**Background**

A rental firm supplies hospitals, drug plants and laboratories with equipment for disinfecting rooms. It needs a self-driving robot that travels along corridors, enters an empty room and disperses hydrogen peroxide there. Units move between sites, get knocked, and are handled by people who don't know them well.

**Goals**

- Carry 3 litres (3.4 kg) of 35% peroxide. On one charge, treat a 300 m³ room with 0.45 g of peroxide per m³ and leave no surface visibly wet.
- Direct the output over at least 300° without driving.
- Travel at 0.8 m/s, and climb 1 in 12 ramps with a full tank.
- Work for 1.3 hours at an average draw of 800 W.
- Let a technician change the battery on site without dismantling the upper body.

**Constraints**

- 200 units a year.
- Turn on the spot within a 600 mm circle; height up to 1,550 mm; up to 80 kg ready to work.
- Stop from full speed within 300 mm on a damp, level floor, before reaction time. Pass 5 mm door sills.
- Stay upright under a 90 N push at 1 m height.
- A touch anywhere round the lower body stops it. A stop button is in reach from ahead and behind, and restarting takes a deliberate act. Staff can wheel a dead unit away.
- Stop and auxiliary buttons fit the IEC 60947-5-1 panel holes of 22.3 and 16.2 mm, for the firm's spares.
- Existing docks charge a 25.6 V battery through two spring contacts, 50 mm apart and 71 mm above the floor, which reach 30 mm forward.
- A leak of the whole tank stays inside. Leftover liquid drains without tools.
- Indoor use, wiped with disinfectant and exposed to its own output.

The maker is a small robot builder with metal and plastics workshops, printing and electronics assembly, and can call on moulders, foundries, forges, extruders and coaters.

The designer's answer:

**What the room and the corridor ask**

A 300 m³ room at 0.45 g/m³ needs 135 g of peroxide. I budget 62 kg dry, 65.4 kg with the tank full. My tally with harness runs nearly 3 kg over, so I work the load cases at 68 kg, or 667 N.

The ramp pulls with 667 × 0.083 = 55 N. With two driven wheels of 165 mm, that is 2.3 N m each.

**Turning inside 600 mm**

Two driven wheels stand on the centre line, with casters at the corners. With the axle 80 mm off centre, the body would sweep a radius of 268 + 80 = 348 mm, too much for the circle. On the centre it sweeps 268 mm, measured over the sensor bezel.

The wheels are bought 24 V hub motors rated at 5 N m, 12 N m peak, with 8 N m spring-applied brakes. They need no reducer. At 93 rpm they give 0.8 m/s.

**Keeping the driven wheels loaded**

Six wheels on a rigid plate would leave the tyres hanging over a dip. On a trailing arm of 100 mm, 5 N m of drive torque would shift 50 N of tyre load. So each wheel slides upright on two hardened 12 mm posts, 96 mm apart, with 10 mm of travel each way.

Two springs of 3.54 N/mm, compressed 15 mm, give 106 N. With the wheel unit's own weight, each tyre carries about 147 N. The springs change this to about 76 N at full droop and 218 N at full bump.

The carrier is milled from 6061, with both bushing seats bored in one set-up so that the posts run parallel. If half the robot rests on one tyre, the axle sees 334 N × 30 mm at the carrier's face. Taken as a 14 mm round, that is 37 MPa.

**Staying upright**

The chassis plate is 8 mm S235 steel, laser-cut. Saving 6 kg there would raise the centre of mass from about 383 to 411 mm. The battery lies just above it, in a thin steel tray.

Casters must swivel inside the skirt, so they can't stand wide enough alone. An acetal foot under each flank, 228 mm out and 9 mm up, catches a sideways lean at about 6°. It clears door sills by 4 mm, and by 3 mm the crest of a 1 in 12 ramp, which rises 290 / 4 / 12 = 6 mm between the casters. Four rollers, 212 mm fore and aft and 2 mm off the floor, limit pitching.

Over the foot, overturning takes about 667 × (227 − 37) / 1,000 = 127 N at 1 m. This rests on the estimated centre of mass.

**Vapour, not fog**

A nebuliser needs little power, but its droplets settle and wet nearby surfaces. I evaporate the liquid into hot air instead.

A peristaltic pump drips up to 6 ml/min into the well of a finned 6063 core, held at 130 to 150 °C by a 600 W cartridge heater. Warming 6 g/s of air by 48 K takes 290 W, and evaporating 0.11 g/s at about 2.3 kJ/g takes 260 W. The heater gives 582 W at 25.6 V, so the margin for losses is thin. The air should leave at about 68 °C, an estimated 20 K above its dew point.

The chamber is welded 316. A screwed lid comes off with the drip tube for cleaning. An AND gate lets the pump run only while a flow switch senses moving air, and a flap keeps vapour out of the blower.

**Aiming without turning the robot**

The outlet sits in the face, and the head pans 170° each way. The riser stands still inside a hollow spindle, and the outlet elbow turns on its end with a PTFE lip seal.

A 0.4 N m stepper with a 15 to 60 tooth belt offers 1.6 N m at standstill, and I rate the axis at 1 N m. Seal and bearings should drag about 0.3 N m. Two 60 × 78 × 10 bearings with centres 34 mm apart carry the head. Its cable winds loosely round the riser.

**Liquid over electronics**

The tank stands in a formed HDPE tray of 3.8 litres, more than the tank holds. The pump's head and hoses also lie over it. The tray drains to a self-sealing coupling in the back, and a lance at the hatch lets the tank be siphoned.

The two main boards sit below in a gasketed aluminium box. Heat is one tier higher, so the vapour path to the head is short.

**Frame and skin**

A self-supporting shell would take the structure away whenever a cover came off. Four laser-cut aluminium decks, the lowest on turned pillars and the others on sawn 20 mm profile, carry electronics, tank, heater, head and covers, and the electrics, heater and neck tiers can be built on the bench.

At 200 a year, covers about 850 mm tall don't justify injection tools. They are vacuum formed in ABS with straight seams beside the front and rear panels, so they trim flat. Their 20 hooks, lugs and blocks follow different patches of the skin, which suits sintered nylon. The skirt is a true cylinder, so its halves are cut flat and rolled hot. The bump pads, at 1,200 a year, and the skirt brackets are injection moulded.

**A bumper that only feels**

The skirt floats on four rubber mounts and reaches six switches. It stands 5 mm outside the covers, which leaves a 4 mm stroke. Stopping from 0.8 m/s in 4 mm would mean 80 m/s², or 5.4 kN, so it can't cushion a full-speed blow. Two lidars, a depth camera and a floor sensor looking 440 mm ahead of the casters must slow the robot first. Lidars and camera act through the computer, which can fail, so a safety-rated scanner facing forward must open the wheel driver's stop input by itself. Behind the bezel the floor sensor and a smoked pane are in its way, so its place, its price and how the robot then turns away from a wall have to be worked out.

**Power and stopping**

The bought 25.6 V, 50 Ah pack holds 1,280 Wh, and the duty takes 800 × 1.3 = 1,040 Wh. A 60 A fuse and a main switch feed two buses. The stop button brakes the wheels, then a contactor cuts wheels, heater, pump, blower and head, while sensors stay live. A reset button restarts it.

A standby battery of 0.8 Ah holds both brakes open for about 50 minutes while a button is pressed. Looms climb the frame posts, and the motor leads hang in slack loops.

**Building and servicing**

Running gear goes on the chassis plate first, then the electrics tier and battery, then tank, heater and neck tiers. Head, covers and skirt close it. Five screws free the bezel and the skirt halves, which slide off sideways. With two more screws out and its plugs pulled, the battery slides out at the back.

**Check against the brief**

Three needs are missed. On a ramp a full leak overflows its tray, nothing primes the tank's siphon, and only the computer slows the robot before it hits someone. The safety scanner that would do so by itself is still missing from the model that follows, and holds up its release.

- Volume: processes suit 200 a year; not costed.
- Turning circle: met, 536 mm. Height: met, 1,400 mm.
- Mass: met, 65.4 kg by budget, about 68 kg by tally.
- Payload: met, 3 litres, 3.4 kg.
- Room dose: not shown yet. After 6 minutes' warm-up, 72 min × 6 ml holds about 171 g against 135 g, but what breaks down on the hot core is unknown, and 582 − 550 W leaves 32 W for losses. Both must be measured, a stronger heater fitted if the losses are higher, and the core passivated if too much peroxide breaks down.
- No visible wetness: to be tested.
- Direction: met, 340°.
- Speed: met, 0.8 m/s.
- Ramp: met on torque, 2.3 of 5 N m. At full droop the tyres need friction of 55/152 = 0.36, which a damp ramp may not give. At the 0.3 taken for damp floors it would slip back, but only in a 10 mm dip within the ramp. This stays open: either the springs must leave each tyre 92 N there, or the firm must agree to keep such ramps off the routes. On an even ramp the two tyres carry 294 N and need 55/294 = 0.19. At its foot the front rollers touch before the casters, so the tyres droop 6.7 mm, carry 199 N and need at most 55/199 = 0.28.
- Stopping: met on the level, 250 mm at friction 0.3. Down a damp 1 in 12 ramp it needs about 660 mm, beyond the floor sensor's view, so the computer must hold it to 0.45 m/s there, from which it stops in about 210 mm.
- Sills of 5 mm: to be tested. Two front casters need about 140 N, above the rated 121 N but below the 176 N of dry grip.
- Push of 90 N: to be tested. By calculation 127 N overturn it sideways, but only about 102 N on the diagonal between foot and caster. It may lean 6° onto its foot, and it is no handrail. With the feet 13 mm up, 92 N would do on the diagonal, and 2 N is no margin on an estimated centre of mass.
- Running time: met, using 81% of the pack.
- Touch all round: six switches; response between them to be tested.
- Stop, reset and wheeling away: met, with the stop button 1,060 mm up, at most 268 mm in from front or back, and 0.8 Ah for brakes that draw 0.9 A. The standby pack's charge after storage has to be worked out.
- Button holes: met, 22.3 and 16.2 mm.
- Dock contacts: met, 50 mm apart, 71 mm up, 22.5 mm behind the skirt's face, within the 30 mm reach.
- Leak: met on the level for a cracked tank, as the levels inside and outside it even out. Missed on a 1 in 12 ramp: the liquid stands 330 / 2 / 12 = 14 mm higher at one end, with about 13 mm of rim left, so the tray needs higher walls. If the dosing hose leaks, the emptied tank still takes up room and leaves about 2.3 litres in the tray, so the process board must stop the pump once the leak probe is wet.
- Draining: met for the tray, no tools. Missed for the tank: its siphon needs priming, so a hose with a hand bulb has to be added.
- Battery change: met with the upper covers on.
- Wiping and vapour: to be tested, above all on bought electronics outside the sealed box. The swivel seal runs dry, and its life is also to be tested.
- Knocks: not shown; skirt, mounts and head need a blow test.

Cleaning the evaporator needs the body covers off. I accept that for a closed skin.

design.py (build123d, millimetres) builds the pieces and their assembly, and ends with product, the parts list, where each made piece names the folder of its shop programs. Its other words: bodies: what moves as one, the first standing still; joins: how the copies of a body hold; joints: a tree, each at 0 in the pose drawn; after: joints that move first; holds_by: the pair that keeps a setting, or hand, or load; stops: copies that meet at the end of a range; couples: gears, screws, belts and cables; rolls: how it runs on the floor; springs: their two ends; order: each copy with the way it comes from, and how far; show: about six seconds of the product at work; along: threaded on before the wire is fixed; carries: the load of its use; yearly: how many are made in a year; spec: the ratings, loads, sizes and flows of such a product; drives: what moves each axis; tools: tool points with their payload; harnesses: wires and cables with their ends, holds and runs, cut to length. Part 1 of 5:

FILE: design.py
"""Self-driving hydrogen peroxide disinfection robot. It faces -x; its left flank is toward -y."""
import math
from functools import cache

from build123d import *


UP, DOWN, BACK, FORWARD, RIGHT, LEFT = (0, 0, 1), (0, 0, -1), (1, 0, 0), (-1, 0, 0), (0, 1, 0), (0, -1, 0)
SIDES = (-1, 1)  # left, right
CUT, KEEP = Mode.SUBTRACT, Mode.INTERSECT
PITCH = {3: 0.5, 4: 0.7, 5: 0.8, 6: 1, 8: 1.25}  # ISO metric coarse


def pair(x, y):
    return [(x, -y), (x, y)]


def corners(x, y):
    return pair(-x, y) + pair(x, y)


def polar(r, angle):
    return r * math.cos(math.radians(angle)), r * math.sin(math.radians(angle))


def circle_of(count, r, first=0):
    return [polar(r, first + 360 * k / count) for k in range(count)]


def about(centre, points, angle=0):
    """A hole pattern, turned by angle and moved to centre."""
    c, s = polar(1, angle)
    return [(centre[0] + x * c - y * s, centre[1] + x * s + y * c) for x, y in points]


# ---------------------------------------------------------------- skin
WALL, SEAM, BOND, DRAFT = 3, 1.5, 0.2, 0.6  # cover wall, gap between covers, glue line, draft of mouldings
BASE_R, RIM_Z, SKIRT_Z, SKIRT_TOP, HEM_Z = 260, 25, 43, 306, 318
HEM_R = 255  # skirt and bezel are the bumper: the fixed covers lie more than its stroke inside it
LINING_R, SCAN_R = BASE_R - WALL - BOND, HEM_R - WALL - BOND
RIM_R, RIM_TOP, RIM_WALL = 246, 55, 2
SKIRT_GAP = 0.1  # degrees to each side of the seams, front and back, at which the skirt parts for service
SEAM_X, SEAM_SCREW, SEAM_LEVELS = 248, 2.7, (100, 285)  # blocks behind these seams: back face, screws in degrees from the seam, heights
SEAM_BLOCKS = [(a, z) for a in (0, 180) for z in SEAM_LEVELS]
SEAM_SCREWS = [(abs(a - SEAM_SCREW), z) for a, z in SEAM_BLOCKS] + [(180 + SEAM_SCREW, SEAM_LEVELS[1])]  # the last two also hold the bezel
BAND_Z, BAND_H, BAND_ENDS = 215, 44, (9, 156)  # light band: middles of its round ends, in degrees from the back
LENS_H, LENS_SPAN = 60, (2.5, 162.5)
SCAN_Z, SCAN_SPAN, REAR_STRIP_SPAN = (307, 333), (14.5, 165.5), 13.5  # dark strip through which the lidars and the dock receiver look
BEZEL_Z, BEZEL, BEZEL_RIM, BEZEL_PROUD, BEZEL_BACK = 320, (128, 90), 22, 8, -250
BEZEL_SPIGOT, BEZEL_PLAY, BEZEL_SEAT = (90, 52), 6, 4
CHARGE_Z, CHARGE_SLOT = 71, (100, 24)
STRIP_X, STRIP_Z, STRIP, STRIP_LAP, STRIP_T = 3, 871, (252, 37), 7, 2
PINHOLE_Z, PINHOLE_D = 901, 3
POD_Z, POD_X, POD_LENS_R, POD_DOME, POD_WALL = 993, -244, 49, 11, 2.6
CLOAK = [  # z, front, back, half width
    (290, -HEM_R, HEM_R, HEM_R), (335, -HEM_R, HEM_R, HEM_R), (400, -254.5, 254.5, 254.5), (510, -253, 252, 253), (620, -250, 248, 249), (730, -247, 241, 243), (830, -245, 231, 233),
    (920, -242, 218, 219), (990, -234, 203, 202), (1050, -219, 181, 180), (1100, -197, 155, 155), (1150, -156, 118, 122)]
TORSO = [  # the slimmer body that shows inside the fold of each flank
    (280, -246, 246, 246), (400, -243, 241, 241), (510, -239, 236, 234), (620, -234, 229, 225), (730, -226, 218, 213), (830, -218, 207, 202),
    (920, -210, 196, 191), (990, -202, 186, 182), (1050, -193, 176, 173), (1100, -183, 167, 165), (1145, -169, 159, 157), (1190, -146, 148, 146)]
FOLD = [  # the U fold of the left flank from chest to back: its root on the torso, its crest on the cloak
    ((-120, -24, 1175), (-140, -21, 1175)), ((-172, -25, 1115), (-186, -19, 1115)), ((-183, -45, 1070), (-206, -40, 1070)),
    ((-181, -69, 1028), (-209, -70, 1028)), ((-172, -106, 950), (-202, -116, 950)), ((-156, -138, 860), (-189, -146, 860)),
    ((-139, -165, 758), (-174, -172, 754)), ((-124, -188, 653), (-155, -194, 640)), ((-105, -207, 559), (-134, -213, 534)),
    ((-81, -221, 491), (-108, -230, 440)), ((-45, -233, 449), (-62, -246.5, 378)), ((0, -238.5, 437), (0, -255, 358)),
    ((44, -234, 446), (60, -247, 372)), ((78, -222, 488), (116, -225.5, 425)), ((99, -209, 553), (147, -204.5, 522)),
    ((120, -188, 645), (162, -188, 628)), ((138, -161, 748), (172, -168, 742)), ((146, -137, 850), (180, -139, 850)),
    ((154, -112, 940), (182, -110, 940)), ((160, -85, 1010), (180, -74, 1010)), ((168, -42, 1058), (175, -36, 1058)),
    ((150, -24, 1095), (166, -20, 1095)), ((100, -28, 1175), (120, -25, 1175))]
FOLD_BLEND = 14
HEAD = [  # from the face back: crown (x, z), underside (x, z), half width, fullness
    ((-104, 1377), (-104, 1207), 85, 2.0), ((-92, 1382), (-91, 1199), 92, 2.04), ((-75, 1388), (-72, 1189), 100, 2.1), ((-42, 1396), (-35, 1177), 110, 2.25),
    ((-10, 1399), (3, 1171), 115, 2.35), ((22, 1396), (42, 1172), 114, 2.4), ((52, 1388), (80, 1180), 109, 2.4),
    ((76, 1376), (109, 1192), 97, 2.3), ((93, 1360), (126, 1210), 78, 2.2), ((106, 1338), (131, 1237), 49, 2.1),
    ((115, 1316), (129, 1264), 24, 2.0), ((120, 1303), (127, 1277), 12, 2.0), ((123.5, 1292), (124.5, 1288), 2, 2.0)]
CHIN_Z, FACE_X, FACE_Z, FACE_RING_D, FACE_RING_T = 1187, -94, 1292, 178, 6
FACE_BORE, FACE_SPIGOT, FACE_RING_BORE, FACE_PIN_R = 164, 8, 150, 78.5
VISOR_R, VISOR_DOME, DOME_T = 82, 16, 2
VISOR_X = FACE_X - FACE_RING_T - BOND / 2
EYES, EYE_D, EYE_HOLE = pair(-18, 44), 34, 24  # up and across from the middle of the face
COLLAR_D, COLLAR_BORE, COLLAR_H = 145, 112, 13
SHOULDER, SHOULDER_X, SHOULDER_T = (154.5, 150.5), -2, 3
FOOT_D, FOOT_Z, FOOT_RAMP, FEET = 19.05, 9, 5, pair(14, 228)  # a ramp's crest rises 6 between the casters

# ---------------------------------------------------------------- running gear
WHEEL_R, WHEEL_W, TRACK, AXLE_D, AXLE_FLATS = 82.5, 45, 380, 16, 14  # 6.5 inch hub motor
CASTERS, CASTER_HOLES, CASTER_R, CASTER_W, TRAIL = corners(145, 136), corners(19, 19), 25, 20, 15  # as far out as they can swivel inside the rim at the end of its stroke
TIP_POSTS, TIP_BAR, TIP_HOLES, TIP_TAP, TIP_Z = corners(212, 60), (31.75, 15.875), [(-8, 0), (8, 0)], 15, 13  # stops against tipping, fore and aft
ROLLER_D, ROLLER_W, ROLLER_GAP, ROLLER_AXLE = 40, 15, 2, (8, 16)  # their rollers stand just off the floor, on ISO 7379 shoulder screws
ROLLER_Z = ROLLER_GAP + ROLLER_D / 2
SUNK_D = 13.44  # head of ISO 10642 M6
PLATE_Z, PLATE_T, PLATE_R = 85, 7.94, 240
PLATE_TOP = PLATE_Z + PLATE_T
GUIDE_X, GUIDE_Y, GUIDE_D, GUIDE_TAP, TRAVEL = 48, 147.5, 12, 20, 10  # each wheel slides upright on two posts, so that neither braking nor traction changes its load
GUIDES = [(u * GUIDE_X, s * GUIDE_Y) for s in SIDES for u in SIDES]
CARRIER_L, CARRIER_W, CARRIER_H, BUSHING, BUSHING_PROUD = 126, 25, 62, (21, 30), 3  # two LM12UU on each post; the upper one centres the spring
SADDLE, SADDLE_W, CAP_SCREW_X, CAP_W, CAP_T = -3, 48, 16, 19.05, 12.7  # underside of the carrier, from the axle
BUFFER_D, BUFFER_H, SPRING_CAP_D, SPRING_CAP_T, SPRING_CAP_BORE = 20, 5, 28, 6, 8.4
SPRING_D, SPRING_WIRE, SPRING_COILS, SPRING_FREE, SPRING_L = 26, 2.2, 5, 55, 40  # 147 N on each tyre leave 375 N on the casters, which stay down at rated torque
CARRIER_Z = PLATE_TOP + BUFFER_H + TRAVEL
SPRING_Z = CARRIER_Z + CARRIER_H
BUSHING_DEPTH = 2 * BUSHING[1] - BUSHING_PROUD
GUIDE_L = CARRIER_H + BUSHING_PROUD + 2 * (BUFFER_H + TRAVEL)
SPRING_GUIDE = SPRING_L - BUSHING_PROUD - TRAVEL - BUFFER_H

# ---------------------------------------------------------------- base
BATTERY, BATTERY_SCREWS, BATTERY_PEGS, PEG_Z = (265, 215, 170), pair(143, 40), (-60, 60), 20
THIN, SHEET, BEND_R = 1.52, 1.9, 2  # 16 and 14 gauge
TRAY_SCREWS = corners(100, 45)
MOUNT_R, MOUNT_H, MOUNT_THREAD, MOUNT_FLOOR, MOUNT_ANGLES = 222, 30, 7, 3, (46, 146, 214, 314)  # rubber mounts on which the skirt floats
MOUNT_STUD, MOUNT_SLOT = (8, 4), (123, 137)  # shoulder of a DIN 923 screw M6; flanks of the flared slot that slides sideways onto it, in degrees
LIGHT_PLUG = 158  # degrees from the back, within reach through the open front seam
BUMP_R, BUMP_ANGLES, BUMP_HOLES = 229, (36, 120, 168, 192, 240, 324), [(-5.15, -11.1), (5.15, 11.1)]  # V3 switches under the base deck
BUMP_PLATE, BUMP_SLOTS, BUMP_SETTING = (17, 54), pair(0, 20), 4  # each on a slotted plate, by which its play is set to the skirt as fitted
BUMP_PAD_R, BUMP_STROKE = 241.5, 4  # 1 of play, 3 on the plunger, then the pad's ribs meet the deck
CLIFF_R, CLIFF_ANGLES, CLIFF_HOLES = 230, (35, 120, 156, 204, 240, 325), pair(0, 19)  # behind the rear casters, ahead of the tyres and of the front casters
FLOOR_EYE = Plane((-227, 0, 345), x_dir=(1, 0, -1), z_dir=(1, 0, 1))  # looks through the bezel at the floor 440 ahead of the casters; a full stop on a damp floor takes 250
STAND_X, STAND_T, STAND_SCREWS, FRONT_HEM_Z = -238, 5, pair(-198, 12), 374
LIDARS, LIDAR_D, LIDAR_HOLES = pair(-193, 88), 56, corners(14, 14)  # one each side of the bezel: each sees what the ring hides from the other
LIDAR_SCREWS = [p for centre in LIDARS for p in about(centre, LIDAR_HOLES)]
CONTACT_X, CONTACT_Y, CONTACT_D, CONTACT_SHANK, CHARGE_SCREWS = 233, 25, 19.05, 10, pair(214, 42)
CONTACT_L = CONTACT_SHANK + 0.3  # through its block, so that the terminal is clamped on brass
CHARGE_HOLE, CHARGE_HOLE_D = (182, 0), 25  # the plug drops through it, out of the battery's way
PILLARS, PILLAR_D, PILLAR_L, PILLAR_TAP = pair(-152, 62) + pair(105, 124), 19.05, 179, 18

# ---------------------------------------------------------------- frame
DECK_T, DECK_R, FRAME_L, FRAME_W, FRAME_TAP = 4.76, 240, 275, 20, 14
DECKS = [PLATE_TOP + PILLAR_L + PLATE_T + k * (FRAME_L + DECK_T) for k in range(4)]
BASE_DECK, TANK_DECK, HEAT_DECK, TOP_DECK = DECKS
TIERS = [corners(100, 100), corners(70, 110), corners(75, 80)]  # posts of each tier
CABLE_HOLE = 20
WAY = {"sensors": (-150, -92), "bands": (-150, 92), "left motor": (-90, 142), "right motor": (90, 142), "battery": (145, 132), "tank": (-100, 124),
       "heater": (122, -108), "stop": (100, -124), "neck": (100, 124), "camera": (-100, -124), "evaporator": (-122, -108)}
CABLE_WAYS = [list(WAY.values())[part] for part in (slice(5), slice(5, 11), slice(6, 11))]  # through base, tank and heater deck
STANDOFF_L = 50
SHOULDER_Z = TOP_DECK + STANDOFF_L
COVER_TOP = SHOULDER_Z - 0.4
SEAM_Y = 62  # the seams beside the front and rear panels run straight up, so that the covers are trimmed flat
PANEL_Y = SEAM_Y - SEAM / 2
NOSES = [(-222, 222), (-215, 196), (-142, 132)]  # faces of the front and rear cover brackets on the upper decks
BRACKET_RISE, BRACKET_Y, BRACKET_FEET, BLOCK_H, BLOCK_SEAT, HOOK_TRAVEL = 20, 24, pair(-16, 14), 18, 6, 8
FLOAT = 4  # the covers hang from the top brackets; all fixings below are upright slots, and the feet are slotted across
FLOATS = (FLOAT, FLOAT, 0)
LEVELS = [z + BRACKET_RISE for z in DECKS[1:]]
FRONT_SCREWS = [(nose[0], z) for nose, z in zip(NOSES, LEVELS)] + [(STAND_X, FRONT_HEM_Z)]  # sunk in the front panel, and driven from outside

# ---------------------------------------------------------------- back
SWITCH_X, SWITCH_Z, SWITCH_WINDOW, SWITCH_PITCH, SWITCH_FEET, HEM_BLOCK_Z = 222, 410, 56, 24, pair(-26, 20), 350
SWITCH_HEAD, SWITCH_W, TIE_SLOTS = pair(-28, 24), 60, (360, 512)
LEAD_MOUNT = (SWITCH_X - SHEET, -15, 333)  # a tie mount holds the battery's minus lead off the bracket's edge
DOCK_Z, SONAR_Z, SONAR_D = 312, 528, 18
SPEAKER_Z, SPEAKER_HOLES = 480, corners(21, 21)
INTAKE_Z, FILTER_X, FILTER, FILTER_T, FILTER_MOUTH = 904, 187, (92, 58), 16, (84, 50)
INTAKE_WALL, INTAKE_Y, INTAKE_FEET, INTAKE_LIFT = 2, (24, 58), [(112, 66), (152, 66)], 30
INTAKE_TOP = INTAKE_Z + FILTER[1] / 2 + INTAKE_WALL
INTAKE_LOW = 2 * INTAKE_Z - INTAKE_TOP
VENT_W, VENT_PITCH, VENTS = 7, 15, [(3, 40, SPEAKER_Z), (6, 48, INTAKE_Z)]  # upright slots: count, length, z
HATCH_Z, HATCH, HATCH_FRAME, HATCH_X, HATCH_MOUTH, MOUTH_Z = 752, (108, 140), (121, 164), 218, (96, 112), 758
HINGE_X, HINGE_Z, HINGE_D, HINGE_L, HATCH_T, HATCH_SWING = 225, 689, 3, 120, 5, 109
LOCK_Z, LOCK_D, LOCK_REACH, REED_Y, REED_Z = 798, 16, 11, 47, 802
STOP_Y, STOP_Z, STOP_LEAN, STOP_PLATE = 183, 1017, 9, (146, 60)  # on the right shoulder, where a palm strikes it from ahead or behind
STOP_FACE = Plane((0, STOP_Y, STOP_Z), x_dir=(0, *polar(1, 90 + STOP_LEAN)), z_dir=(0, *polar(1, STOP_LEAN)))
BUTTONS = [(43, 22.3, 40), (-10, 16.2, 30), (-46, 16.2, 30)]  # stop, reset and brake release: place up the plate, IEC 60947-5-1 panel hole, window in the flank
SCREW_WINDOW = 8
CAMERA_X, CAMERA_TILT, CAMERA_WINDOW, CAMERA_PITCH = -234, 30, (92, 40), 38  # it looks down at the way ahead, and comes out backward through the panel

# ---------------------------------------------------------------- electrics
BOX, BOX_H, BOX_POSTS = (86, 84), 49.5, corners(77, 75)  # half sizes
ENTRY_Z, ENTRY_D, ENTRY_BORE = 34, 12, 4.9  # notches open to the lid, so that the looms go in with their plugs on
BOARD, BOARD_T, BOARD_Y, BOARD_HOLES, BOARD_LIFT = (136, 70), 1.6, 39, corners(63, 30), 8
FACE_BOARD_X, FACE_BOARD_D, FACE_BOARD_BORE, FACE_BOARD_HOLES = -80, 162, 40, circle_of(3, 66)
CAN_BUS, HEAD_NETS = "CANH CANL GND", "+24F GND GLOW SEEN1 SEEN2"
SENSOR_NETS = "+5V GND CLIFF{0}1 +5V GND CLIFF{0}2 +5V GND CLIFF{0}3 BUMP{0} LINK{0}1 LINK{0}1 LINK{0}2 LINK{0}2 GND"  # the bump switches of a side are in series
SOCKETS = {  # of the made boards: reference, JST series, place, the box wall that the cable leaves by, nets
    "Control board": {"supply": ("J1", "VH", (50, -12), BACK, "+24V GND"),
                      "bus": ("J2", "PH", (20, 22), None, CAN_BUS),
                      "left sensors": ("J3", "PHD", (-54, -22), FORWARD, SENSOR_NETS.format("L") + " CHARGING GND -"),
                      "right sensors": ("J4", "PHD", (-54, 22), FORWARD, SENSOR_NETS.format("R") + " -"),
                      "status": ("J5", "PH", (-36, -19), LEFT, "SAFE GND"),
                      "serial": ("J6", "XH", (-10, -19), LEFT, "TX RX GND"),
                      "floor": ("J7", "PH", (-54, 0), FORWARD, "+5V GND FLOOR"),
                      "rear sensors": ("J8", "PH", (16, -21), LEFT, "+5V GND ECHO +5V GND DOCK")},
    "Process board": {"supply": ("J1", "VH", (50, -12), BACK, "+24S GND +24V GND"),
                      "bus": ("J2", "PH", (20, -22), None, CAN_BUS),
                      "driver": ("J3", "PH", (-48, 20), RIGHT, CAN_BUS),
                      "tank": ("J4", "PH", (-22, 20), RIGHT, "+24P PUMP LEAK GND FULL EMPTY GND HATCH GND"),
                      "neck": ("J5", "PH", (26, 20), RIGHT, "A1 A2 B1 B2 +5V GND HOME " + HEAD_NETS),
                      "evaporator": ("J6", "XH", (-54, -14), FORWARD, "PT GND +24P HEAT +24S BLOWER +5V GND SDA SCL +3V3 FLOW"),
                      "bands": ("J7", "PH", (-54, 10), FORWARD, "+24F LIGHT +24F LIGHT")},
    "Face board": {"neck": ("J1", "PH", (22, -46), None, HEAD_NETS)}}
BOX_ENTRIES = {(board, name): (way[0] * BOX[0] or x, way[1] * BOX[1] or y + s * BOARD_Y, way)
               for board, s in zip(SOCKETS, SIDES) for name, (_, _, (x, y), way, _) in SOCKETS[board].items() if way}
DECK_MOUNTS = {  # cable tie mounts under the base deck: place, way of the cable
    **{f"{side} {spot}": (x, s * y, BACK) for side, s in zip(("left", "right"), SIDES) for spot, x, y in (("front", -135, 160), ("middle", 0, 176), ("rear", 130, 165))},
    "motor lead": (-30, -121, BACK), "motor left": (-176, -50, RIGHT), "motor right": (-176, 50, RIGHT), "band": (-205, 0, RIGHT)}
POST_MOUNTS = {  # cable tie mounts on frame posts: post, its face, height over its deck, way of the cable
    "drive": (4, BACK, 90, RIGHT), "converter rear": (3, LEFT, 95, BACK), "converter front": (1, LEFT, 95, BACK), "computer": (1, FORWARD, 65, RIGHT),
    "safety": (3, LEFT, 120, BACK), "speaker": (3, LEFT, 145, BACK), "tank": (8, RIGHT, 225, BACK), "probe": (9, LEFT, 60, BACK), "blower": (11, LEFT, 75, BACK),
    "lidar": (1, FORWARD, 14, RIGHT), "halt left": (1, FORWARD, 112, RIGHT), "halt right": (2, FORWARD, 112, RIGHT), "rear sensors": (3, LEFT, 170, BACK),
    "stop": (12, BACK, 175, RIGHT), "release": (4, BACK, 170, RIGHT)}
UNITS = {  # bought units on the decks: place, screw holes, thread
    "Wheel driver": ((0, 168, BASE_DECK), corners(70, 32), 4),
    "Computer": ((0, -192, BASE_DECK), corners(70, 15), 4),
    "Safety relay": ((0, -145, BASE_DECK), [(-56, 0), (56, 0)], 4),
    "Converter": ((-128, 0, BASE_DECK), [(-22, 0), (22, 0)], 4),
    "Fuse block": ((148, -74, BASE_DECK), pair(0, 50), 4),
    "Contactor": ((142, 30, BASE_DECK), [(-28, 0), (28, 0)], 4),
    "Main fuse": ((160, 76, BASE_DECK), [(-33, 0), (33, 0)], 4),
    "Standby battery": ((114, -170, BASE_DECK), [(-28, 0), (28, 0)], 4),
    "Release relay": ((114, 172, BASE_DECK), [(-28, 0), (28, 0)], 4),
    "Heater relay": ((12, -115, HEAT_DECK), [(-34, 0), (34, 0)], 4),
    "Air sensor": ((143, sum(INTAKE_Y) / 2, INTAKE_TOP), [(-22, 0), (22, 0)], 4)}
AERIAL_AT = (50, 5)  # on the computer
EAR_T = 3  # mounting flange of these units
LIVE_WAYS, SWITCHED_WAYS = ("standby", "safety", "converter", "logic", "monitor", "coil"), ("heater", "process", "drive")  # of the fuse block

# ---------------------------------------------------------------- peroxide path
SPILL_X, SPILL, SPILL_FLANGE, SPILL_H, SPILL_T, SPILL_HOLES = 30, (334, 180), (366, 196), 70, 2, corners(175, 44)  # 3.8 litres
SUMP_X, SUMP_D, SUMP_DEPTH, OUTLET_D, OUTLET_SEAL = 160, 44, 5, 12, 1.5  # the tray's outlet lies below its floor
DRAIN_Y, DRAIN_Z, DRAIN_D = 43, 490, 16  # from there a hose falls to a self-sealing coupling in the back
TANK_X, TANK, TANK_CHAMFER, FILLER_L = 92, (176, 128, 170), 45, 60  # 3 litres; the filler ends in the mouth of the hatch
TANK_PORTS, LANCE_RISE, LANCE_REACH = pair(0, 35) + [(27, -35)], 45, 86  # dip tube, level probe, and a lance through which the tank is siphoned empty at the hatch
TANK_Z = TANK_DECK + SPILL_T
TANK_TOP = TANK_Z + TANK[2]
STRAP_X, STRAP_Y, STRAP_FEET, STRAP_PEGS = 35, 112, pair(0, 128), pair(0, 45)
PUMP_X, PUMP_RISE, PUMP_PITCH, LEAK_AT = -108, 42, 24, (-14, -45)  # the pump head and both hoses lie over the basin
PUMP_BASE = TANK_DECK + SPILL_H + SPILL_T
CHAMBER_X, CHAMBER_D, CHAMBER_WALL, CHAMBER_H, CHAMBER_FLANGE, CHAMBER_SEAL = -25, 101.6, 1.6, 94.5, 4.76, 1
LID_T, LID_TURN = 3.42, -30  # the screwed lid and its flange are turned clear of the drip tube and of the screws below
CORE_D, CORE_H, CORE_SCREWS, WELL_D, WELL_FLOOR, CORE_MOUTH = 97.6, 105, corners(27, 27), 56, 12, (84, 14)
AIR_GROOVE, AIR_GROOVES, PLENUM_X = (66, 3.15), [21.5 + 6 * k for k in range(10)], 32  # root and width; they warm 0.3 m3/min to about 68 C, 20 over the dew point
PORT_D, PORTS = 14, (30, 50, 70)
BLOCK_W, BLOCK_T, BLOCK_HOLES, SPACER_D, SPACER_H = 110, 25, corners(46, 46), 12, 15
HEATER_D, CUTOUT_X, CUTOUT_PITCH, PROBE_X = 16, 26, 12, -28
BLOCK_Z = HEAT_DECK + SPACER_H
HEATER_Z = BLOCK_Z + BLOCK_T / 2
CHAMBER_Z = BLOCK_Z + BLOCK_T + CHAMBER_SEAL + CHAMBER_FLANGE
LID_Z = CHAMBER_Z + CHAMBER_H + CHAMBER_FLANGE + CHAMBER_SEAL
DUCT_D, DUCT_WALL, DUCT_HOLE, RISER_L, INLET_X, INLET_L, INLET_RISE = 31.75, 1.2, 32, 243, 21, 38, 44
CORE_FLAT = INLET_X - CHAMBER_X - 1
DRIP_X, FEED_X, DRIP_D, DRIP_WALL, DRIP_BEND, GLAND_D = CHAMBER_X - 12, -98, 3, 0.7, 12, 8  # both legs of the drip tube
UNION_D, UNION_SEAT = 12, 5  # bulkhead union in the heater deck
DRIP_Z, DRIP_TOP, FEED_Z = LID_Z - 12, LID_Z + 42, HEAT_DECK + UNION_SEAT  # both ends come free when the lid is lifted by the riser's gap
INLET_Z = CHAMBER_Z + INLET_RISE
COUPLING_X, COUPLING_D, COUPLING_L = 42, 38.1, 36
STUB_L, RISER_GAP, SLEEVE_L, SLEEVE_RISE = 28, 18, 60, 8  # the hose lets the riser follow the neck; lid and belt come out through the gap
VALVE_BORE, VALVE_L, FLAP_D, FLAP_PIN, FLAP_SWING = 19, 6, 21.5, (11.8, 0, 7.2), 70  # non-return valve in the mouth of the air inlet
FLOW_X, FLOW_BOSS, FLOW_D, FLOW_HOLES = 166, 4, 10, [(-14, 0), (14, 0)]  # flow switch in the side of the intake duct
BLOWER_X, BLOWER_RISE, BLOWER_HOLES, PAD_T = 125, 54, corners(34, 30), 3
ELBOW_D, ELBOW_H, ELBOW_BORE, ELBOW_DEPTH, ELBOW_FLANGE, ELBOW_HOLES = 64, 72, 32.2, 38, (86, 8), corners(19, 32.5)
THROAT_D, THROAT_DEPTH, FLAT_X, FLAT_Z, SOCKET_DEPTH = 22.5, 66, -28, 34, 7  # the nozzle's shoulder seats on the floor of the socket, metal on metal
SEAL_D, SEAL_W, SEAL_OVERSIZE, SEAL_DEPTH = 44.45, 6.35, 0.08, 8  # H7 seat for a cased lip seal of 1 1/4 x 1 3/4 x 1/4 inch, with the least oversize of ISO 6194
RING_RISE, RING_GROOVE = 22, (35, 6)  # for a guide ring
ELBOW_STEPS = [(SEAL_D + 1, 0), (SEAL_D, 1.5), (SEAL_D, SEAL_DEPTH), (ELBOW_BORE + 2, SEAL_DEPTH), (ELBOW_BORE, SEAL_DEPTH + 2), (ELBOW_BORE, ELBOW_DEPTH)]
NOZZLE_D, NOZZLE_HEAD = 31.75, 3
NOZZLE_SHANK, NOZZLE_BORE, NOZZLE_SEAL, NOZZLE_KEY = 26, 18, 1, 7
NOZZLE_TIP, NOZZLE_PITCH, NOZZLE_THREAD, NOZZLE_RELIEF = 22, 1, 10, (20.6, 2)  # M22 x 1
SEAT_X = VISOR_X - VISOR_DOME + 0.5
NOZZLE_X = SEAT_X - NOZZLE_SEAL
NOZZLE_L = FLAT_X + SOCKET_DEPTH - NOZZLE_X
WAVE_H = 1.5  # as fitted; the wave spring keeps the visor clamped as the plastic settles
VISOR_STACK = 2 * NOZZLE_SEAL + DOME_T + THIN + WAVE_H
NOZZLE_GROOVES = [(24.9, 1.5, VISOR_STACK - 0.3), (23.7, 2.15, NOZZLE_L - 4.15)]  # root, width, depth under the head: for DIN 471 26 and an O-ring 23.5 x 1.5

# ---------------------------------------------------------------- neck
BEARING = (60, 78, 10)  # 6812: bore, outside, width
HOUSING_D, HOUSING_H, HOUSING_HOLES, NECK_FLANGE, SPACER_RING, NECK_HOLE = 88, 48, circle_of(6, 48.5), (106, 6), 24, 73
BEARING_SPAN = 2 * BEARING[2] + SPACER_RING
RELIEF = (BEARING[0] - 0.6, BEARING[2] + 1, BEARING_SPAN - BEARING[2] - 1)  # of the spindle between its seats
SPINDLE_BORE, SPINDLE_SHOULDER, SPINDLE_TOP, SPINDLE_HOLES = 50, 65, 61, circle_of(6, 47.5, 30)
HEAD_BASE, HEAD_FLOOR = TOP_DECK + SPINDLE_TOP, 9
ELBOW_Z = HEAD_BASE + HEAD_FLOOR + STANDOFF_L
BELT_PITCH, BELT_W, BELT_CENTRES, TEETH, GROOVE_W, GROOVE_DEPTH = 5, 9, 86.3, (15, 60), 3.3, 2.2  # HTD 375-5M
PINION_R, PULLEY_R = (n * BELT_PITCH / math.pi / 2 - 0.57 for n in TEETH)
PULLEY_STEPS, HUB_D, GRUB_Z, GRUB_ANGLES, PIN_R, MAGNET_R = (-6, -15, -26), 74, -10.5, (225, 315), 41, 38
STEPPER_HOLES, STEPPER_PILOT, BELT_TAKE_UP = corners(15.5, 15.5), 22, 4  # NEMA 17
HALL_Y, HALL_DROP, HALL_FEET, HALL_PITCH = -58, 28, [(-9, -72), (9, -72)], 9
COLLAR_POSTS, PAN, STOP_PIN_D = circle_of(4, 64, 45), 170, 5  # the pins meet 3 degrees past the range
LUG_X, LUG_Y, LUG_Z, LUG_T = -50, 10, 1229, 10  # screws between head sill and head frame

TERMINALS = {  # of bought units, in their own coordinates: kind, place, way out, row or stud axis
    "Battery": {"power": ("SB50", (BATTERY[0] / 2, 60, 95), BACK, RIGHT), "charge": ("XT60", (BATTERY[0] / 2, 0, 60), BACK, RIGHT),
                "status": ("JST PH 2", (BATTERY[0] / 2, -90, 135), BACK, RIGHT)},
    "Wheel stator": {"lead": ("lead", (20, 0, -62), BACK, RIGHT)},
    "Cliff sensor": {"plug": ("JST PH 3", (0, 0, 14), UP, RIGHT)},
    "Floor sensor": {"plug": ("JST PH 3", (0, 0, 14), UP, RIGHT)},
    "Dock receiver": {"plug": ("JST PH 3", (0, 14, 8), RIGHT, BACK)},
    "Sonar": {"plug": ("JST XH 3", (0, 0, -14), DOWN, RIGHT)},
    "Bump switch": {"plug": ("JST PH 2", (-2, 0, 10), UP, RIGHT)},
    "Light strip": {"plug": ("JST PH 2", (*polar(LINING_R - 11, LIGHT_PLUG), 0), (*polar(-1, LIGHT_PLUG), 0), UP)},
    "Lidar": {"usb": ("USB-C", (*polar(LIDAR_D / 2, -60), 10), (*polar(1, -60), 0), (*polar(1, 30), 0))},
    "Wheel driver": {"supply": ("XT60", (50, 30, 32), UP, BACK), "can": ("JST XH 3", (-48, -36, 32), UP, BACK), "halt": ("JST VH 2", (-52, 32, 32), UP, BACK),
                     "left phases": ("MR30", (-14, -12, 32), UP, RIGHT), "left feedback": ("JST PH 7", (-14, 16, 32), UP, RIGHT), "left brake": ("JST XH 2", (-14, 38, 32), UP, RIGHT),
                     "right phases": ("MR30", (14, -12, 32), UP, RIGHT), "right feedback": ("JST PH 7", (14, 16, 32), UP, RIGHT), "right brake": ("JST XH 2", (14, 38, 32), UP, RIGHT)},
    "Computer": {"left lidar": ("USB-A", (-64, -10, 14), FORWARD, RIGHT), "right lidar": ("USB-A", (-64, 10, 14), FORWARD, RIGHT), "camera": ("USB-A", (-52, 0, 100), UP, RIGHT),
                 "supply": ("XT30", (-64, 0, 70), FORWARD, RIGHT), "serial": ("JST PH 3", (-15, 5, 100), UP, BACK),
                 "sound": ("JST PH 2", (20, 5, 100), UP, BACK)},
    "Safety relay": {name: (f"pluggable 3.81 {ways}", (x, 0, 80), UP, BACK) for name, ways, x in (("halt", 2, -42), ("status", 2, -28), ("button", 6, -5), ("power", 2, 20), ("coil", 2, 38))},
    "Converter": {"in": ("JST VH 2", (0, 15, 24), UP, BACK), "out": ("XT30", (0, -15, 24), UP, BACK)},
    "Fuse block": {**{name: ("spade 6.3", (-21, 10 * k - 40, 30), UP, BACK) for k, name in enumerate(LIVE_WAYS + SWITCHED_WAYS)},
                   "live": ("ring M5", (25, -32, 25), BACK, UP), "minus": ("ring M5", (25, 0, 25), BACK, UP), "switched": ("ring M5", (25, 32, 25), RIGHT, UP)},
    "Contactor": {"in": ("ring M6", (0, 12, 53), RIGHT, UP), "out": ("ring M6", (0, -12, 53), BACK, UP), "coil": ("JST VH 2", (-15, 0, 50), UP, RIGHT)},
    "Main fuse": {"in": ("ring M5", (-15, 0, 19), RIGHT, UP), "out": ("ring M5", (15, 0, 19), BACK, UP)},
    "Standby battery": {"in": ("JST VH 2", (11, 0, 105), UP, BACK), "out": ("JST XH 2", (-11, 0, 105), UP, BACK)},
    "Release relay": {"supply": ("JST PH 2", (15, 0, 30), UP, RIGHT),
                      **{f"{side} {end}": ("JST XH 2", (x, s * 7, 30), UP, RIGHT) for side, s in zip(("left", "right"), SIDES) for end, x in (("driver", -15), ("brake", 0))}},
    "Main switch": {"in": ("ring M6", (0, -12, -38), LEFT, DOWN), "out": ("ring M6", (0, 12, -38), RIGHT, DOWN)},
    "Speaker": {"plug": ("JST PH 2", (0, 0, -20), DOWN, RIGHT)},
    "Depth camera": {"usb": ("USB-C", (0, 0, 0), DOWN, RIGHT)},
    "Stop button": {"plug": ("JST XH 4", (0, 0, -36), DOWN, RIGHT)},
    "Reset button": {"plug": ("JST XH 2", (0, 0, -26), DOWN, RIGHT)},
    "Release button": {"plug": ("JST PH 2", (0, 0, -26), DOWN, RIGHT)},
    "Reed switch": {"plug": ("JST PH 2", (0, 0, 7), UP, BACK)},
    "Dip tube": {"hose": ("fitting", (0, 0, 24), UP, BACK)},
    "Hose union": {"hose": ("fitting", (0, 0, -26), DOWN, BACK)},
    "Drain outlet": {"hose": ("fitting", (0, 0, -24), DOWN, BACK)},
    "Drain coupling": {"hose": ("fitting", (0, 0, -22), DOWN, BACK)},
    "Flow switch": {"plug": ("JST PH 2", (0, 0, 12), UP, BACK)},
    "Level probe": {"plug": ("JST PH 3", (0, 0, 14), UP, BACK)},
    "Leak probe": {"plug": ("JST PH 2", (0, 0, 12), UP, BACK)},
    "Pump": {"plug": ("JST XH 2", (0, 0, -44), DOWN, RIGHT), "in": ("fitting", (28, 9, 14), BACK, RIGHT), "out": ("fitting", (28, -9, 14), BACK, RIGHT)},
    "Blower": {"plug": ("JST XH 2", (0, -40, 0), LEFT, BACK)},
    "Air sensor": {"plug": ("JST PH 4", (9, -5, 16), UP, BACK)},
    "Heater relay": {"in": ("ring M4", (20, -12, 26), BACK, UP), "out": ("ring M4", (20, 12, 26), FORWARD, UP), "control": ("JST XH 2", (-20, -8, 23), UP, RIGHT)},
    "Cartridge heater": {"in": ("lead", (3.5, 0, 2), UP, RIGHT), "out": ("lead", (-3.5, 0, 2), UP, RIGHT)},
    "Thermal cut-out": {"in": ("spade 6.3", (5, 14, 11), RIGHT, BACK), "out": ("spade 6.3", (-5, 14, 11), RIGHT, BACK)},
    "Temperature probe": {"lead": ("lead", (0, 0, 10), UP, BACK)},
    "Pan motor": {"plug": ("JST PH 4", (0, 26, 32), RIGHT, BACK)},
    "Hall switch": {"plug": ("JST PH 3", (0, 0, -6), DOWN, RIGHT)}}


# ================================================================ features
def at(x=0, y=0, z=0, up=UP, along=None):
    """A place whose z points up and whose x points along (x, or upward where z lies level)."""
    return Plane((x, y, z), x_dir=along or (BACK if up in (UP, DOWN) else UP), z_dir=up).location


def block(x0, x1, y0, y1, z0, z1, mode=Mode.ADD):
    with Locations(((x0 + x1) / 2, (y0 + y1) / 2, (z0 + z1) / 2)):
        Box(abs(x1 - x0), abs(y1 - y0), abs(z1 - z0), mode=mode)


def rod(d, start, way, length, mode=Mode.ADD):
    with Locations(Plane(start, z_dir=way).location):
        Cylinder(d / 2, length, align=(Align.CENTER, Align.CENTER, Align.MIN), mode=mode)


def disc(d, z0, z1, mode=Mode.ADD):
    rod(d, (0, 0, z0), UP, z1 - z0, mode)


def holes(d, points, z0=-50, z1=50):
    with Locations(*[(x, y, (z0 + z1) / 2) for x, y in points]):
        Cylinder(d / 2, z1 - z0, mode=CUT)


def tapped(d, start, way, depth):
    """A blind thread, with its core hole three pitches deeper."""
    rod(d, start, way, depth, CUT)
    rod(d - PITCH[d], start, way, depth + 3 * PITCH[d], CUT)


def pad(size, r, z0, z1, plane=Plane.XY, mode=Mode.ADD):
    """A rectangle with corners of radius r, or a slot if r is None, from z0 to z1 over a plane."""
    with BuildSketch(plane.offset(z0)) as outline:
        RectangleRounded(*size, r) if r else SlotOverall(*size)
    extrude(outline.sketch, z1 - z0, dir=plane.z_dir, mode=mode)


def prism(points, z0, z1, r=0, plane=Plane.XY, mode=Mode.ADD):
    with BuildSketch(plane.offset(z0)) as outline:
        Polygon(*points, align=None)
        if r:
            fillet(outline.vertices(), r)
    extrude(outline.sketch, z1 - z0, dir=plane.z_dir, mode=mode)


def drafted(x0, x1, y0, y1, height, mode=Mode.ADD):
    """A block on z = 0 that narrows upward, for a mould."""
    with BuildSketch() as foot, Locations(((x0 + x1) / 2, (y0 + y1) / 2)):
        Rectangle(abs(x1 - x0), abs(y1 - y0))
    extrude(foot.sketch, height, taper=DRAFT, mode=mode)


def hexagon(flats, z0, z1, mode=Mode.ADD):
    prism(circle_of(6, flats / math.sqrt(3)), z0, z1, mode=mode)


def turned(profile, mode=Mode.ADD):
    """A solid of revolution about z from (diameter, z) corners."""
    with BuildSketch(Plane.XZ) as half:
        Polygon(*[(d / 2, z) for d, z in profile], align=None)
    revolve(half.sketch, Axis.Z, mode=mode)


def sector(r0, r1, z0, z1, a0, a1, mode=Mode.ADD):
    with BuildSketch(Plane.XZ.rotated((0, 0, a0))) as section:
        Polygon((r0, z0), (r1, z0), (r1, z1), (r0, z1), align=None)
    revolve(section.sketch, Axis.Z, a1 - a0, mode=mode)


def folded(path, t, width, plane=Plane.XZ):
    """Sheet bent square along a path; the metal lies to the path's left."""
    points = [Vector(p) for p in path]
    ways = [(b - a).normalized() for a, b in zip(points, points[1:])]
    lefts = [Vector(-w.Y, w.X) * t for w in ways]
    others = [p + a + b for p, a, b in zip(points, [Vector()] + lefts, lefts + [Vector()])]
    with BuildSketch(plane) as section:
        Polygon(*points, *others[::-1], align=None)
        for a, b, p, q in zip(ways, ways[1:], points[1:], others[1:]):
            for corner, r in zip((p, q) if a.cross(b).Z > 0 else (q, p), (BEND_R + t, BEND_R)):
                fillet(section.vertices().sort_by_distance(corner)[0], r)
    extrude(section.sketch, width / 2, both=True)


def across(z, y=0):
    """The plane square to x through (y, z); heights over it are x."""
    return Plane((0, y, z), x_dir=RIGHT, z_dir=BACK)


def upright_slot(d, travel, y, z, x0, x1):
    """A hole along x that is longer in z by travel."""
    if travel:
        pad((d + travel, d), None, x0, x1, Plane((0, y, z), x_dir=UP, z_dir=BACK), CUT)
    else:
        rod(d, (x0, y, z), BACK, x1 - x0, CUT)


def terminals(unit):
    """The sockets, studs, tabs and hose fittings of a bought unit."""
    for kind, place, out, row in TERMINALS[unit].values():
        family, _, ways = kind.rpartition(" ")
        pockets = {"SB50": (36, 16.5, 2), "XT60": (16, 8.6, 2), "XT30": (10.6, 5.6, 6), "MR30": (12.1, 5.9, 6), "USB-A": (12.6, 5.2, 12), "USB-C": (8.8, 3, 6.5)}
        rows = {"JST PH": (2, 4.9, 4.5), "JST XH": (2.5, 6.1, 5), "JST VH": (3.96, 8.9, 7), "pluggable 3.81": (3.81, 11.4, 6)}
        mouth = Plane(place, x_dir=row, z_dir=out)
        if kind in pockets or family in rows:
            width, height, depth = pockets.get(kind) or (rows[family][0] * int(ways) + 2.6, *rows[family][1:])
            pad((width, height), 0.5, -depth, 3, mouth, CUT)
        elif family == "ring":
            d, seat = int(ways[1:]), Plane(place, z_dir=row)
            rod(2.2 * d, place, -Vector(row), 4)
            rod(d, place, row, 9)
            prism(circle_of(6, 0.93 * d), 2, 6, plane=seat)
        elif family == "spade":
            for x in (-6, 6) if unit == "Fuse block" else (0,):
                prism([(x - 3.15, -0.4), (x + 3.15, -0.4), (x + 3.15, 0.4), (x - 3.15, 0.4)], -12, 0, plane=mouth)
        elif kind == "fitting":
            rod(6, place, -Vector(out), 16)
            prism(circle_of(6, 5.2), -8, 0, plane=mouth)  # the union nut that locks the hose


def tube(outside, inside, length):
    with BuildPart() as part:
        disc(outside, 0, length)
        disc(inside, 0, length, CUT)
    return part.part


# ================================================================ sculpted bodies
def closed_curve(points):
    return Wire([Edge.make_spline(points, periodic=True, parameters=list(range(len(points) + 1)))])


def neighbours(rows, k):
    return rows[max(k - 1, 0)], rows[min(k + 1, len(rows) - 1)]


def lofted(rows, inset):
    """A smooth body through oval sections, inset square to its surface."""
    sections = []
    for k, row in enumerate(rows):
        below, above = neighbours(rows, k)
        front, back, half = (row[i] - way * inset * math.hypot(1, (above[i] - below[i]) / (above[0] - below[0])) for i, way in ((1, -1), (2, 1), (3, 1)))
        sections.append(closed_curve([Vector((front + back) / 2 + (back - front) / 2 * s, half * c, row[0]) for c, s in circle_of(24, 1)]))
    return Solid.make_loft(sections)


def largest_face(shape):
    return shape.faces().sort_by(SortBy.AREA)[-1]


def fold_lines():
    """Lines along the fold. Across it the slope is rounded off, and runs out of torso and cloak at FOLD_BLEND at most."""
    bodies, sections = [largest_face(lofted(rows, 0)) for rows in (TORSO, CLOAK)], []
    for k, ends in enumerate(FOLD):
        root, crest = map(Vector, ends)
        before, after = (Vector(a) + Vector(b) for a, b in neighbours(FOLD, k))
        step, halves = (crest - root) / 4, []
        for corner, body, way in zip((root, crest), bodies, SIDES):
            normal = body.normal_at(corner)
            level = normal.cross(after - before).normalized()
            steep = math.degrees(math.atan2(step.dot(normal), step.dot(-level)))
            eased = step.rotate(Axis((0, 0, 0), normal.cross(-level)), max(steep - FOLD_BLEND, 0))
            corner -= normal * min(eased.dot(normal), (step - eased).dot(normal)) * max(way, 0)
            halves.append([corner + v * way for v in (-step, (eased - step) / 4, eased, eased * 2, (eased + normal) * 3)][::way])
        sections.append(halves[0] + [(halves[0][-1] + halves[1][0]) / 2] + halves[1])
    return list(zip(*sections))


def scoop(inset):
    """What the fold takes out of the cloak's left side."""
    loop = lambda u: Wire([Edge.make_spline(list(u), parameters=list(range(len(u)))), Edge.make_line(u[-1], u[0])])
    lines = fold_lines()
    if inset:
        slope = Shell.make_loft(map(loop, lines)).faces().sort_by(Axis.Z)[0]
        way = math.copysign(inset, slope.normal_at(0.5, 0.5).Y)
        lines = [[p + slope.normal_at(p) * way for p in line] for line in lines]
    loops = [loop(u) for u in ([Vector(p.X, -1, p.Z) for p in lines[0]], *lines, [Vector(p.X * 1.5, -300, p.Z) for p in lines[-1]])]
    shells = [Shell.make_loft(part) for part in (loops[:2], loops[1:-1], loops[-2:])]
    return Solid(Shell([Face(loops[0]), Face(loops[-1])] + [face for shell in shells for face in shell.faces()]))


@cache
def skin(inset=0):
    """The body from hem to shoulder, as one solid."""
    left = scoop(inset)
    with BuildPart() as part:
        add(lofted(CLOAK, inset))
        add([left, left.mirror(Plane.XZ)], mode=CUT)
        add(lofted(TORSO, inset))
    return part.part


@cache
def skull(inset=0):
    """The head as one solid."""
    rings = []
    for crown, under, half, fullness in HEAD:
        top, bottom = (Vector(x, 0, z) for x, z in (crown, under))
        rings.append([(top + bottom) / 2 + (Vector(0, half * c, 0) + (top - bottom) * s / 2) / (abs(c) ** fullness + abs(s) ** fullness) ** (1 / fullness) for c, s in circle_of(24, 1, 270)])
    if inset:
        side = largest_face(skull())
        normals = [[side.normal_at(p) for p in ring] for ring in rings]
        normals[0] = [Vector(0, n.Y, n.Z) / (1 - n.X ** 2) for n in normals[0]]  # both end sections stay flat
        normals[-1] = [sum(normals[-1], Vector()).normalized()] * 24
        rings = [[p - n * inset for p, n in zip(ring, ways)] for ring, ways in zip(rings, normals)]
    return Solid.make_loft([closed_curve(ring) for ring in rings])


def dome_radius(r, rise):
    return (r * r + rise * rise) / (2 * rise)


def dome(r, rise, inset=0, below=0, mode=Mode.ADD):
    """A spherical cap over z = 0, which may run on below it."""
    ball = dome_radius(r, rise)
    with BuildSketch(Plane.XZ) as half:
        with Locations((0, rise - ball)):
            Circle(ball - inset)
        Polygon((0, -below), (ball, -below), (ball, rise + 1), (0, rise + 1), align=None, mode=KEEP)
    revolve(half.sketch, Axis.Z, mode=mode)


def mirrored(piece):
    with BuildPart() as part:
        add(piece)
        mirror(about=Plane.XZ, mode=Mode.REPLACE)
    return part.part


# ================================================================ skirt
def skirt_slots():
    """Windows and holes in the skirt: height of the middle, width, and the angles of the two end centres."""
    turn = lambda size: math.degrees((size[0] - size[1]) / 2 / BASE_R)
    return [(BAND_Z, BAND_H, *BAND_ENDS), (BAND_Z, BAND_H, 360 - BAND_ENDS[1], 360 - BAND_ENDS[0]), *[(z, 4.5, a, a) for a, z in SEAM_SCREWS],
            (BEZEL_Z, BEZEL_SPIGOT[1] + 2, 180 - turn(BEZEL_SPIGOT), 180 + turn(BEZEL_SPIGOT)), (CHARGE_Z, CHARGE_SLOT[1], -turn(CHARGE_SLOT), turn(CHARGE_SLOT))]


RIGHT_HALF, LEFT_HALF = ((a + SKIRT_GAP, a + 180 - SKIRT_GAP) for a in (0, 180))


def skirt_half(span):
    with BuildPart() as part:
        sector(BASE_R - WALL, BASE_R, SKIRT_Z, SKIRT_TOP, *span)
        for z, width, *ends in skirt_slots():
            if ends[0] < ends[1]:
                sector(BASE_R - 20, BASE_R + 20, z - width / 2, z + width / 2, *ends, CUT)
            for angle in sorted(set(ends)):  # cut flat and then rolled, so the walls point at the axis
                for r in (BASE_R - 20, BASE_R + 20):
                    with BuildSketch(Plane((*polar(r, angle), z), x_dir=UP, z_dir=(*polar(1, angle), 0))):
                        Ellipse(width / 2 - 0.02, r * math.tan(width / (2 * BASE_R - WALL)))
                loft(mode=CUT)
    return part.part


def make_left_skirt():
    return skirt_half(LEFT_HALF)


def make_right_skirt():
    return skirt_half(RIGHT_HALF)


def rim_profile(inset):
    """(diameter, z) of the chamfer under the skirt and of its drafted lap."""
    return [(2 * (RIM_R - 1.15 * inset), RIM_Z), (2 * (LINING_R - 0.3 - inset), SKIRT_Z + inset / 4), (2 * (LINING_R + 0.1 - inset), RIM_TOP)]


def make_skirt_rim():
    with BuildPart() as part:
        turned(rim_profile(0) + rim_profile(RIM_WALL)[::-1])
        block(-BASE_R, BASE_R, 0.5, BASE_R, RIM_Z, RIM_TOP, KEEP)
    return part.part


def make_light_band():
    with BuildPart() as part:
        sector(LINING_R - WALL, LINING_R, -LENS_H / 2, LENS_H / 2, *LENS_SPAN)
    return part.part


def make_scan_strip():
    half = (SCAN_Z[1] - SCAN_Z[0]) / 2
    with BuildPart() as part:
        sector(SCAN_R - WALL, SCAN_R, -half, half, *SCAN_SPAN)
    return part.part


def make_rear_strip():
    with BuildPart() as part:
        sector(SCAN_R - WALL, SCAN_R, *SCAN_Z, -REAR_STRIP_SPAN, REAR_STRIP_SPAN)
    return part.part


def skirt_sole(half, height):
    """The curved, drafted wall by which a moulding is bonded into the skirt."""
    lean = height * math.tan(math.radians(DRAFT))
    turned([(2 * r, z) for r, z in ((LINING_R - 3.4, 0), (LINING_R, 0), (LINING_R - lean, height), (LINING_R - 3.4 + lean, height))])
    drafted(LINING_R - 20, LINING_R + 20, -half, half, height, KEEP)

def inside_corners(solid):
    def hollow(edge):
        first, *others = [face.normal_at(edge @ 0.5) for face in solid.faces() if edge in face.edges()]
        return any(first.dot(other) < 0.5 and solid.is_inside(edge @ 0.5 + (first - other) / 10) for other in others)
    return solid.edges().filter_by(hollow)


@cache
def make_skirt_bracket():
    toe, r = MOUNT_R + 3, MOUNT_STUD[0] / 2 + 0.2
    flanks = [about((MOUNT_R, 0), [(0, s * r), (30, s * r)], a) for a, s in zip(MOUNT_SLOT, SIDES)]
    with BuildPart() as part:
        skirt_sole(27, 50)
        for s in SIDES:
            drafted(toe, LINING_R - 2, s * 9.4, s * 12, 46)
        prism([(toe - 1, MOUNT_FLOOR + 1), (LINING_R - 6, 47), (toe - 1, 47)], -15, 15, plane=Plane.XZ, mode=CUT)
        drafted(MOUNT_R - 13, LINING_R - 2, -14, 14, MOUNT_FLOOR)
        fillet(inside_corners(part.part), 0.8)
        holes(2 * r, [(MOUNT_R, 0)])
        prism(flanks[0] + flanks[1][::-1], 0, MOUNT_FLOOR + 1, mode=CUT)
    return part.part


def make_mirrored_skirt_bracket():
    return mirrored(make_skirt_bracket())


def make_seam_block():
    """Bonded in the left half of the skirt; the right half is screwed to it."""
    with BuildPart() as part:
        block(SEAM_X, BASE_R, -26, 26, -12, 8)
        disc(2 * (BASE_R - WALL), -12, 8, KEEP)
        for s in SIDES:
            rod(5, (0, 0, 0), (*polar(1, s * SEAM_SCREW), 0), BASE_R, CUT)
    return part.part


def make_bump_pad():
    with BuildPart() as part:
        skirt_sole(18, 30)
        drafted(BUMP_PAD_R, BUMP_PAD_R + 3.4, -10, 10, 10)
        for s in SIDES:
            drafted(PLATE_R + BUMP_STROKE, LINING_R - 2, s * 4, s * 6.6, 24)
        fillet(inside_corners(part.part).filter_by_position(Axis.X, LINING_R - 5, LINING_R), 0.8)
    return part.part


def make_bump_plate():
    with BuildPart() as part:
        pad(BUMP_PLATE, 4, -DECK_T, 0)
        holes(3, BUMP_HOLES)
        for x, y in BUMP_SLOTS:
            pad((4.5 + BUMP_SETTING, 4.5), None, -DECK_T, 0, Plane((x, y, 0)), CUT)
    return part.part


# ================================================================ body covers
@cache
def make_left_flank():
    with BuildPart() as part:
        add(skin())
        block(-300, 300, -300, -PANEL_Y - SEAM, HEM_Z, COVER_TOP, KEEP)
        add(skin(WALL), mode=CUT)
        with BuildSketch(Plane.XZ):
            with Locations((STRIP_X, STRIP_Z)):
                RectangleRounded(*STRIP, 4)
            with Locations((STRIP_X, PINHOLE_Z)):
                Circle(PINHOLE_D / 2)
        extrude(amount=300, mode=CUT)
    return part.part


def button_windows():
    """In the right flank: diameter and z."""
    return [(d, STOP_FACE.from_local_coords((rise, 0, -6)).Z) for rise, _, d in BUTTONS]


def make_right_flank():
    with BuildPart() as part:
        add(mirrored(make_left_flank()))
        for d, z in button_windows():
            rod(d, (0, 0, z), RIGHT, 300, CUT)
    return part.part


def make_front_panel():
    with BuildPart() as part:
        add(skin())
        block(-300, 0, -PANEL_Y, PANEL_Y, HEM_Z, COVER_TOP, KEEP)
        add(skin(WALL), mode=CUT)
        pad([size + 2 * BEZEL_PLAY for size in BEZEL_SPIGOT], None, -300, 0, across(BEZEL_Z), CUT)
        pad(CAMERA_WINDOW, 8, -300, 0, across(POD_Z), CUT)
        for _, z in FRONT_SCREWS:
            rod(SCREW_WINDOW, (0, 0, z), FORWARD, 300, CUT)
    return part.part


def rear_windows():
    """Openings in the rear panel, in (y, z)."""
    with BuildSketch() as windows:
        with Locations((0, HATCH_Z)):
            RectangleRounded(*HATCH, 4)
        for d, z in [(SWITCH_WINDOW, SWITCH_Z), (SONAR_D + 4, SONAR_Z), *[(SCREW_WINDOW, z) for z in (HEM_BLOCK_Z, *LEVELS)]]:
            with Locations((0, z)):
                Circle(d / 2)
        with Locations((DRAIN_Y, DRAIN_Z)):
            Circle(DRAIN_D / 2 + 4)
        for count, length, z in VENTS:
            with Locations((0, z)), GridLocations(VENT_PITCH, 0, count, 1):
                SlotOverall(length, VENT_W, rotation=90)
    return windows.sketch


def make_rear_panel():
    with BuildPart() as part:
        add(skin())
        block(0, 300, -PANEL_Y, PANEL_Y, HEM_Z, COVER_TOP, KEEP)
        add(skin(WALL), mode=CUT)
        extrude(Plane.YZ * rear_windows(), 300, dir=BACK, mode=CUT)
    return part.part


@cache
def make_left_strip():
    x, z = (size / 2 + STRIP_LAP for size in STRIP)
    with BuildPart() as part:
        block(STRIP_X - x, STRIP_X + x, -300, 0, STRIP_Z - z, STRIP_Z + z)
        add(lofted(TORSO, WALL + BOND), mode=KEEP)
        add(lofted(TORSO, WALL + BOND + STRIP_T), mode=CUT)
    return part.part


def make_right_strip():
    return mirrored(make_left_strip())


@cache
def flank_hook(level):
    """Bonded inside the left flank's front edge; its peg enters the front bracket from behind."""
    x, z = NOSES[level][0] + SHEET + 0.5, LEVELS[level]
    y = SEAM_Y + 4
    with BuildPart() as part:
        block(-300, x + 10, -y - 24, -y, z - BLOCK_H / 2, z + BLOCK_H / 2)
        add(skin(WALL + BOND), mode=KEEP)
        block(x, x + 10, -y, 6 - BRACKET_Y, z - BLOCK_H / 2, z + BLOCK_H / 2)
        rod(5, (x, -BRACKET_Y, z), FORWARD, HOOK_TRAVEL - 1)
        chamfer(part.edges().filter_by(GeomType.CIRCLE).sort_by(Axis.X)[0], 1)
    return part.part
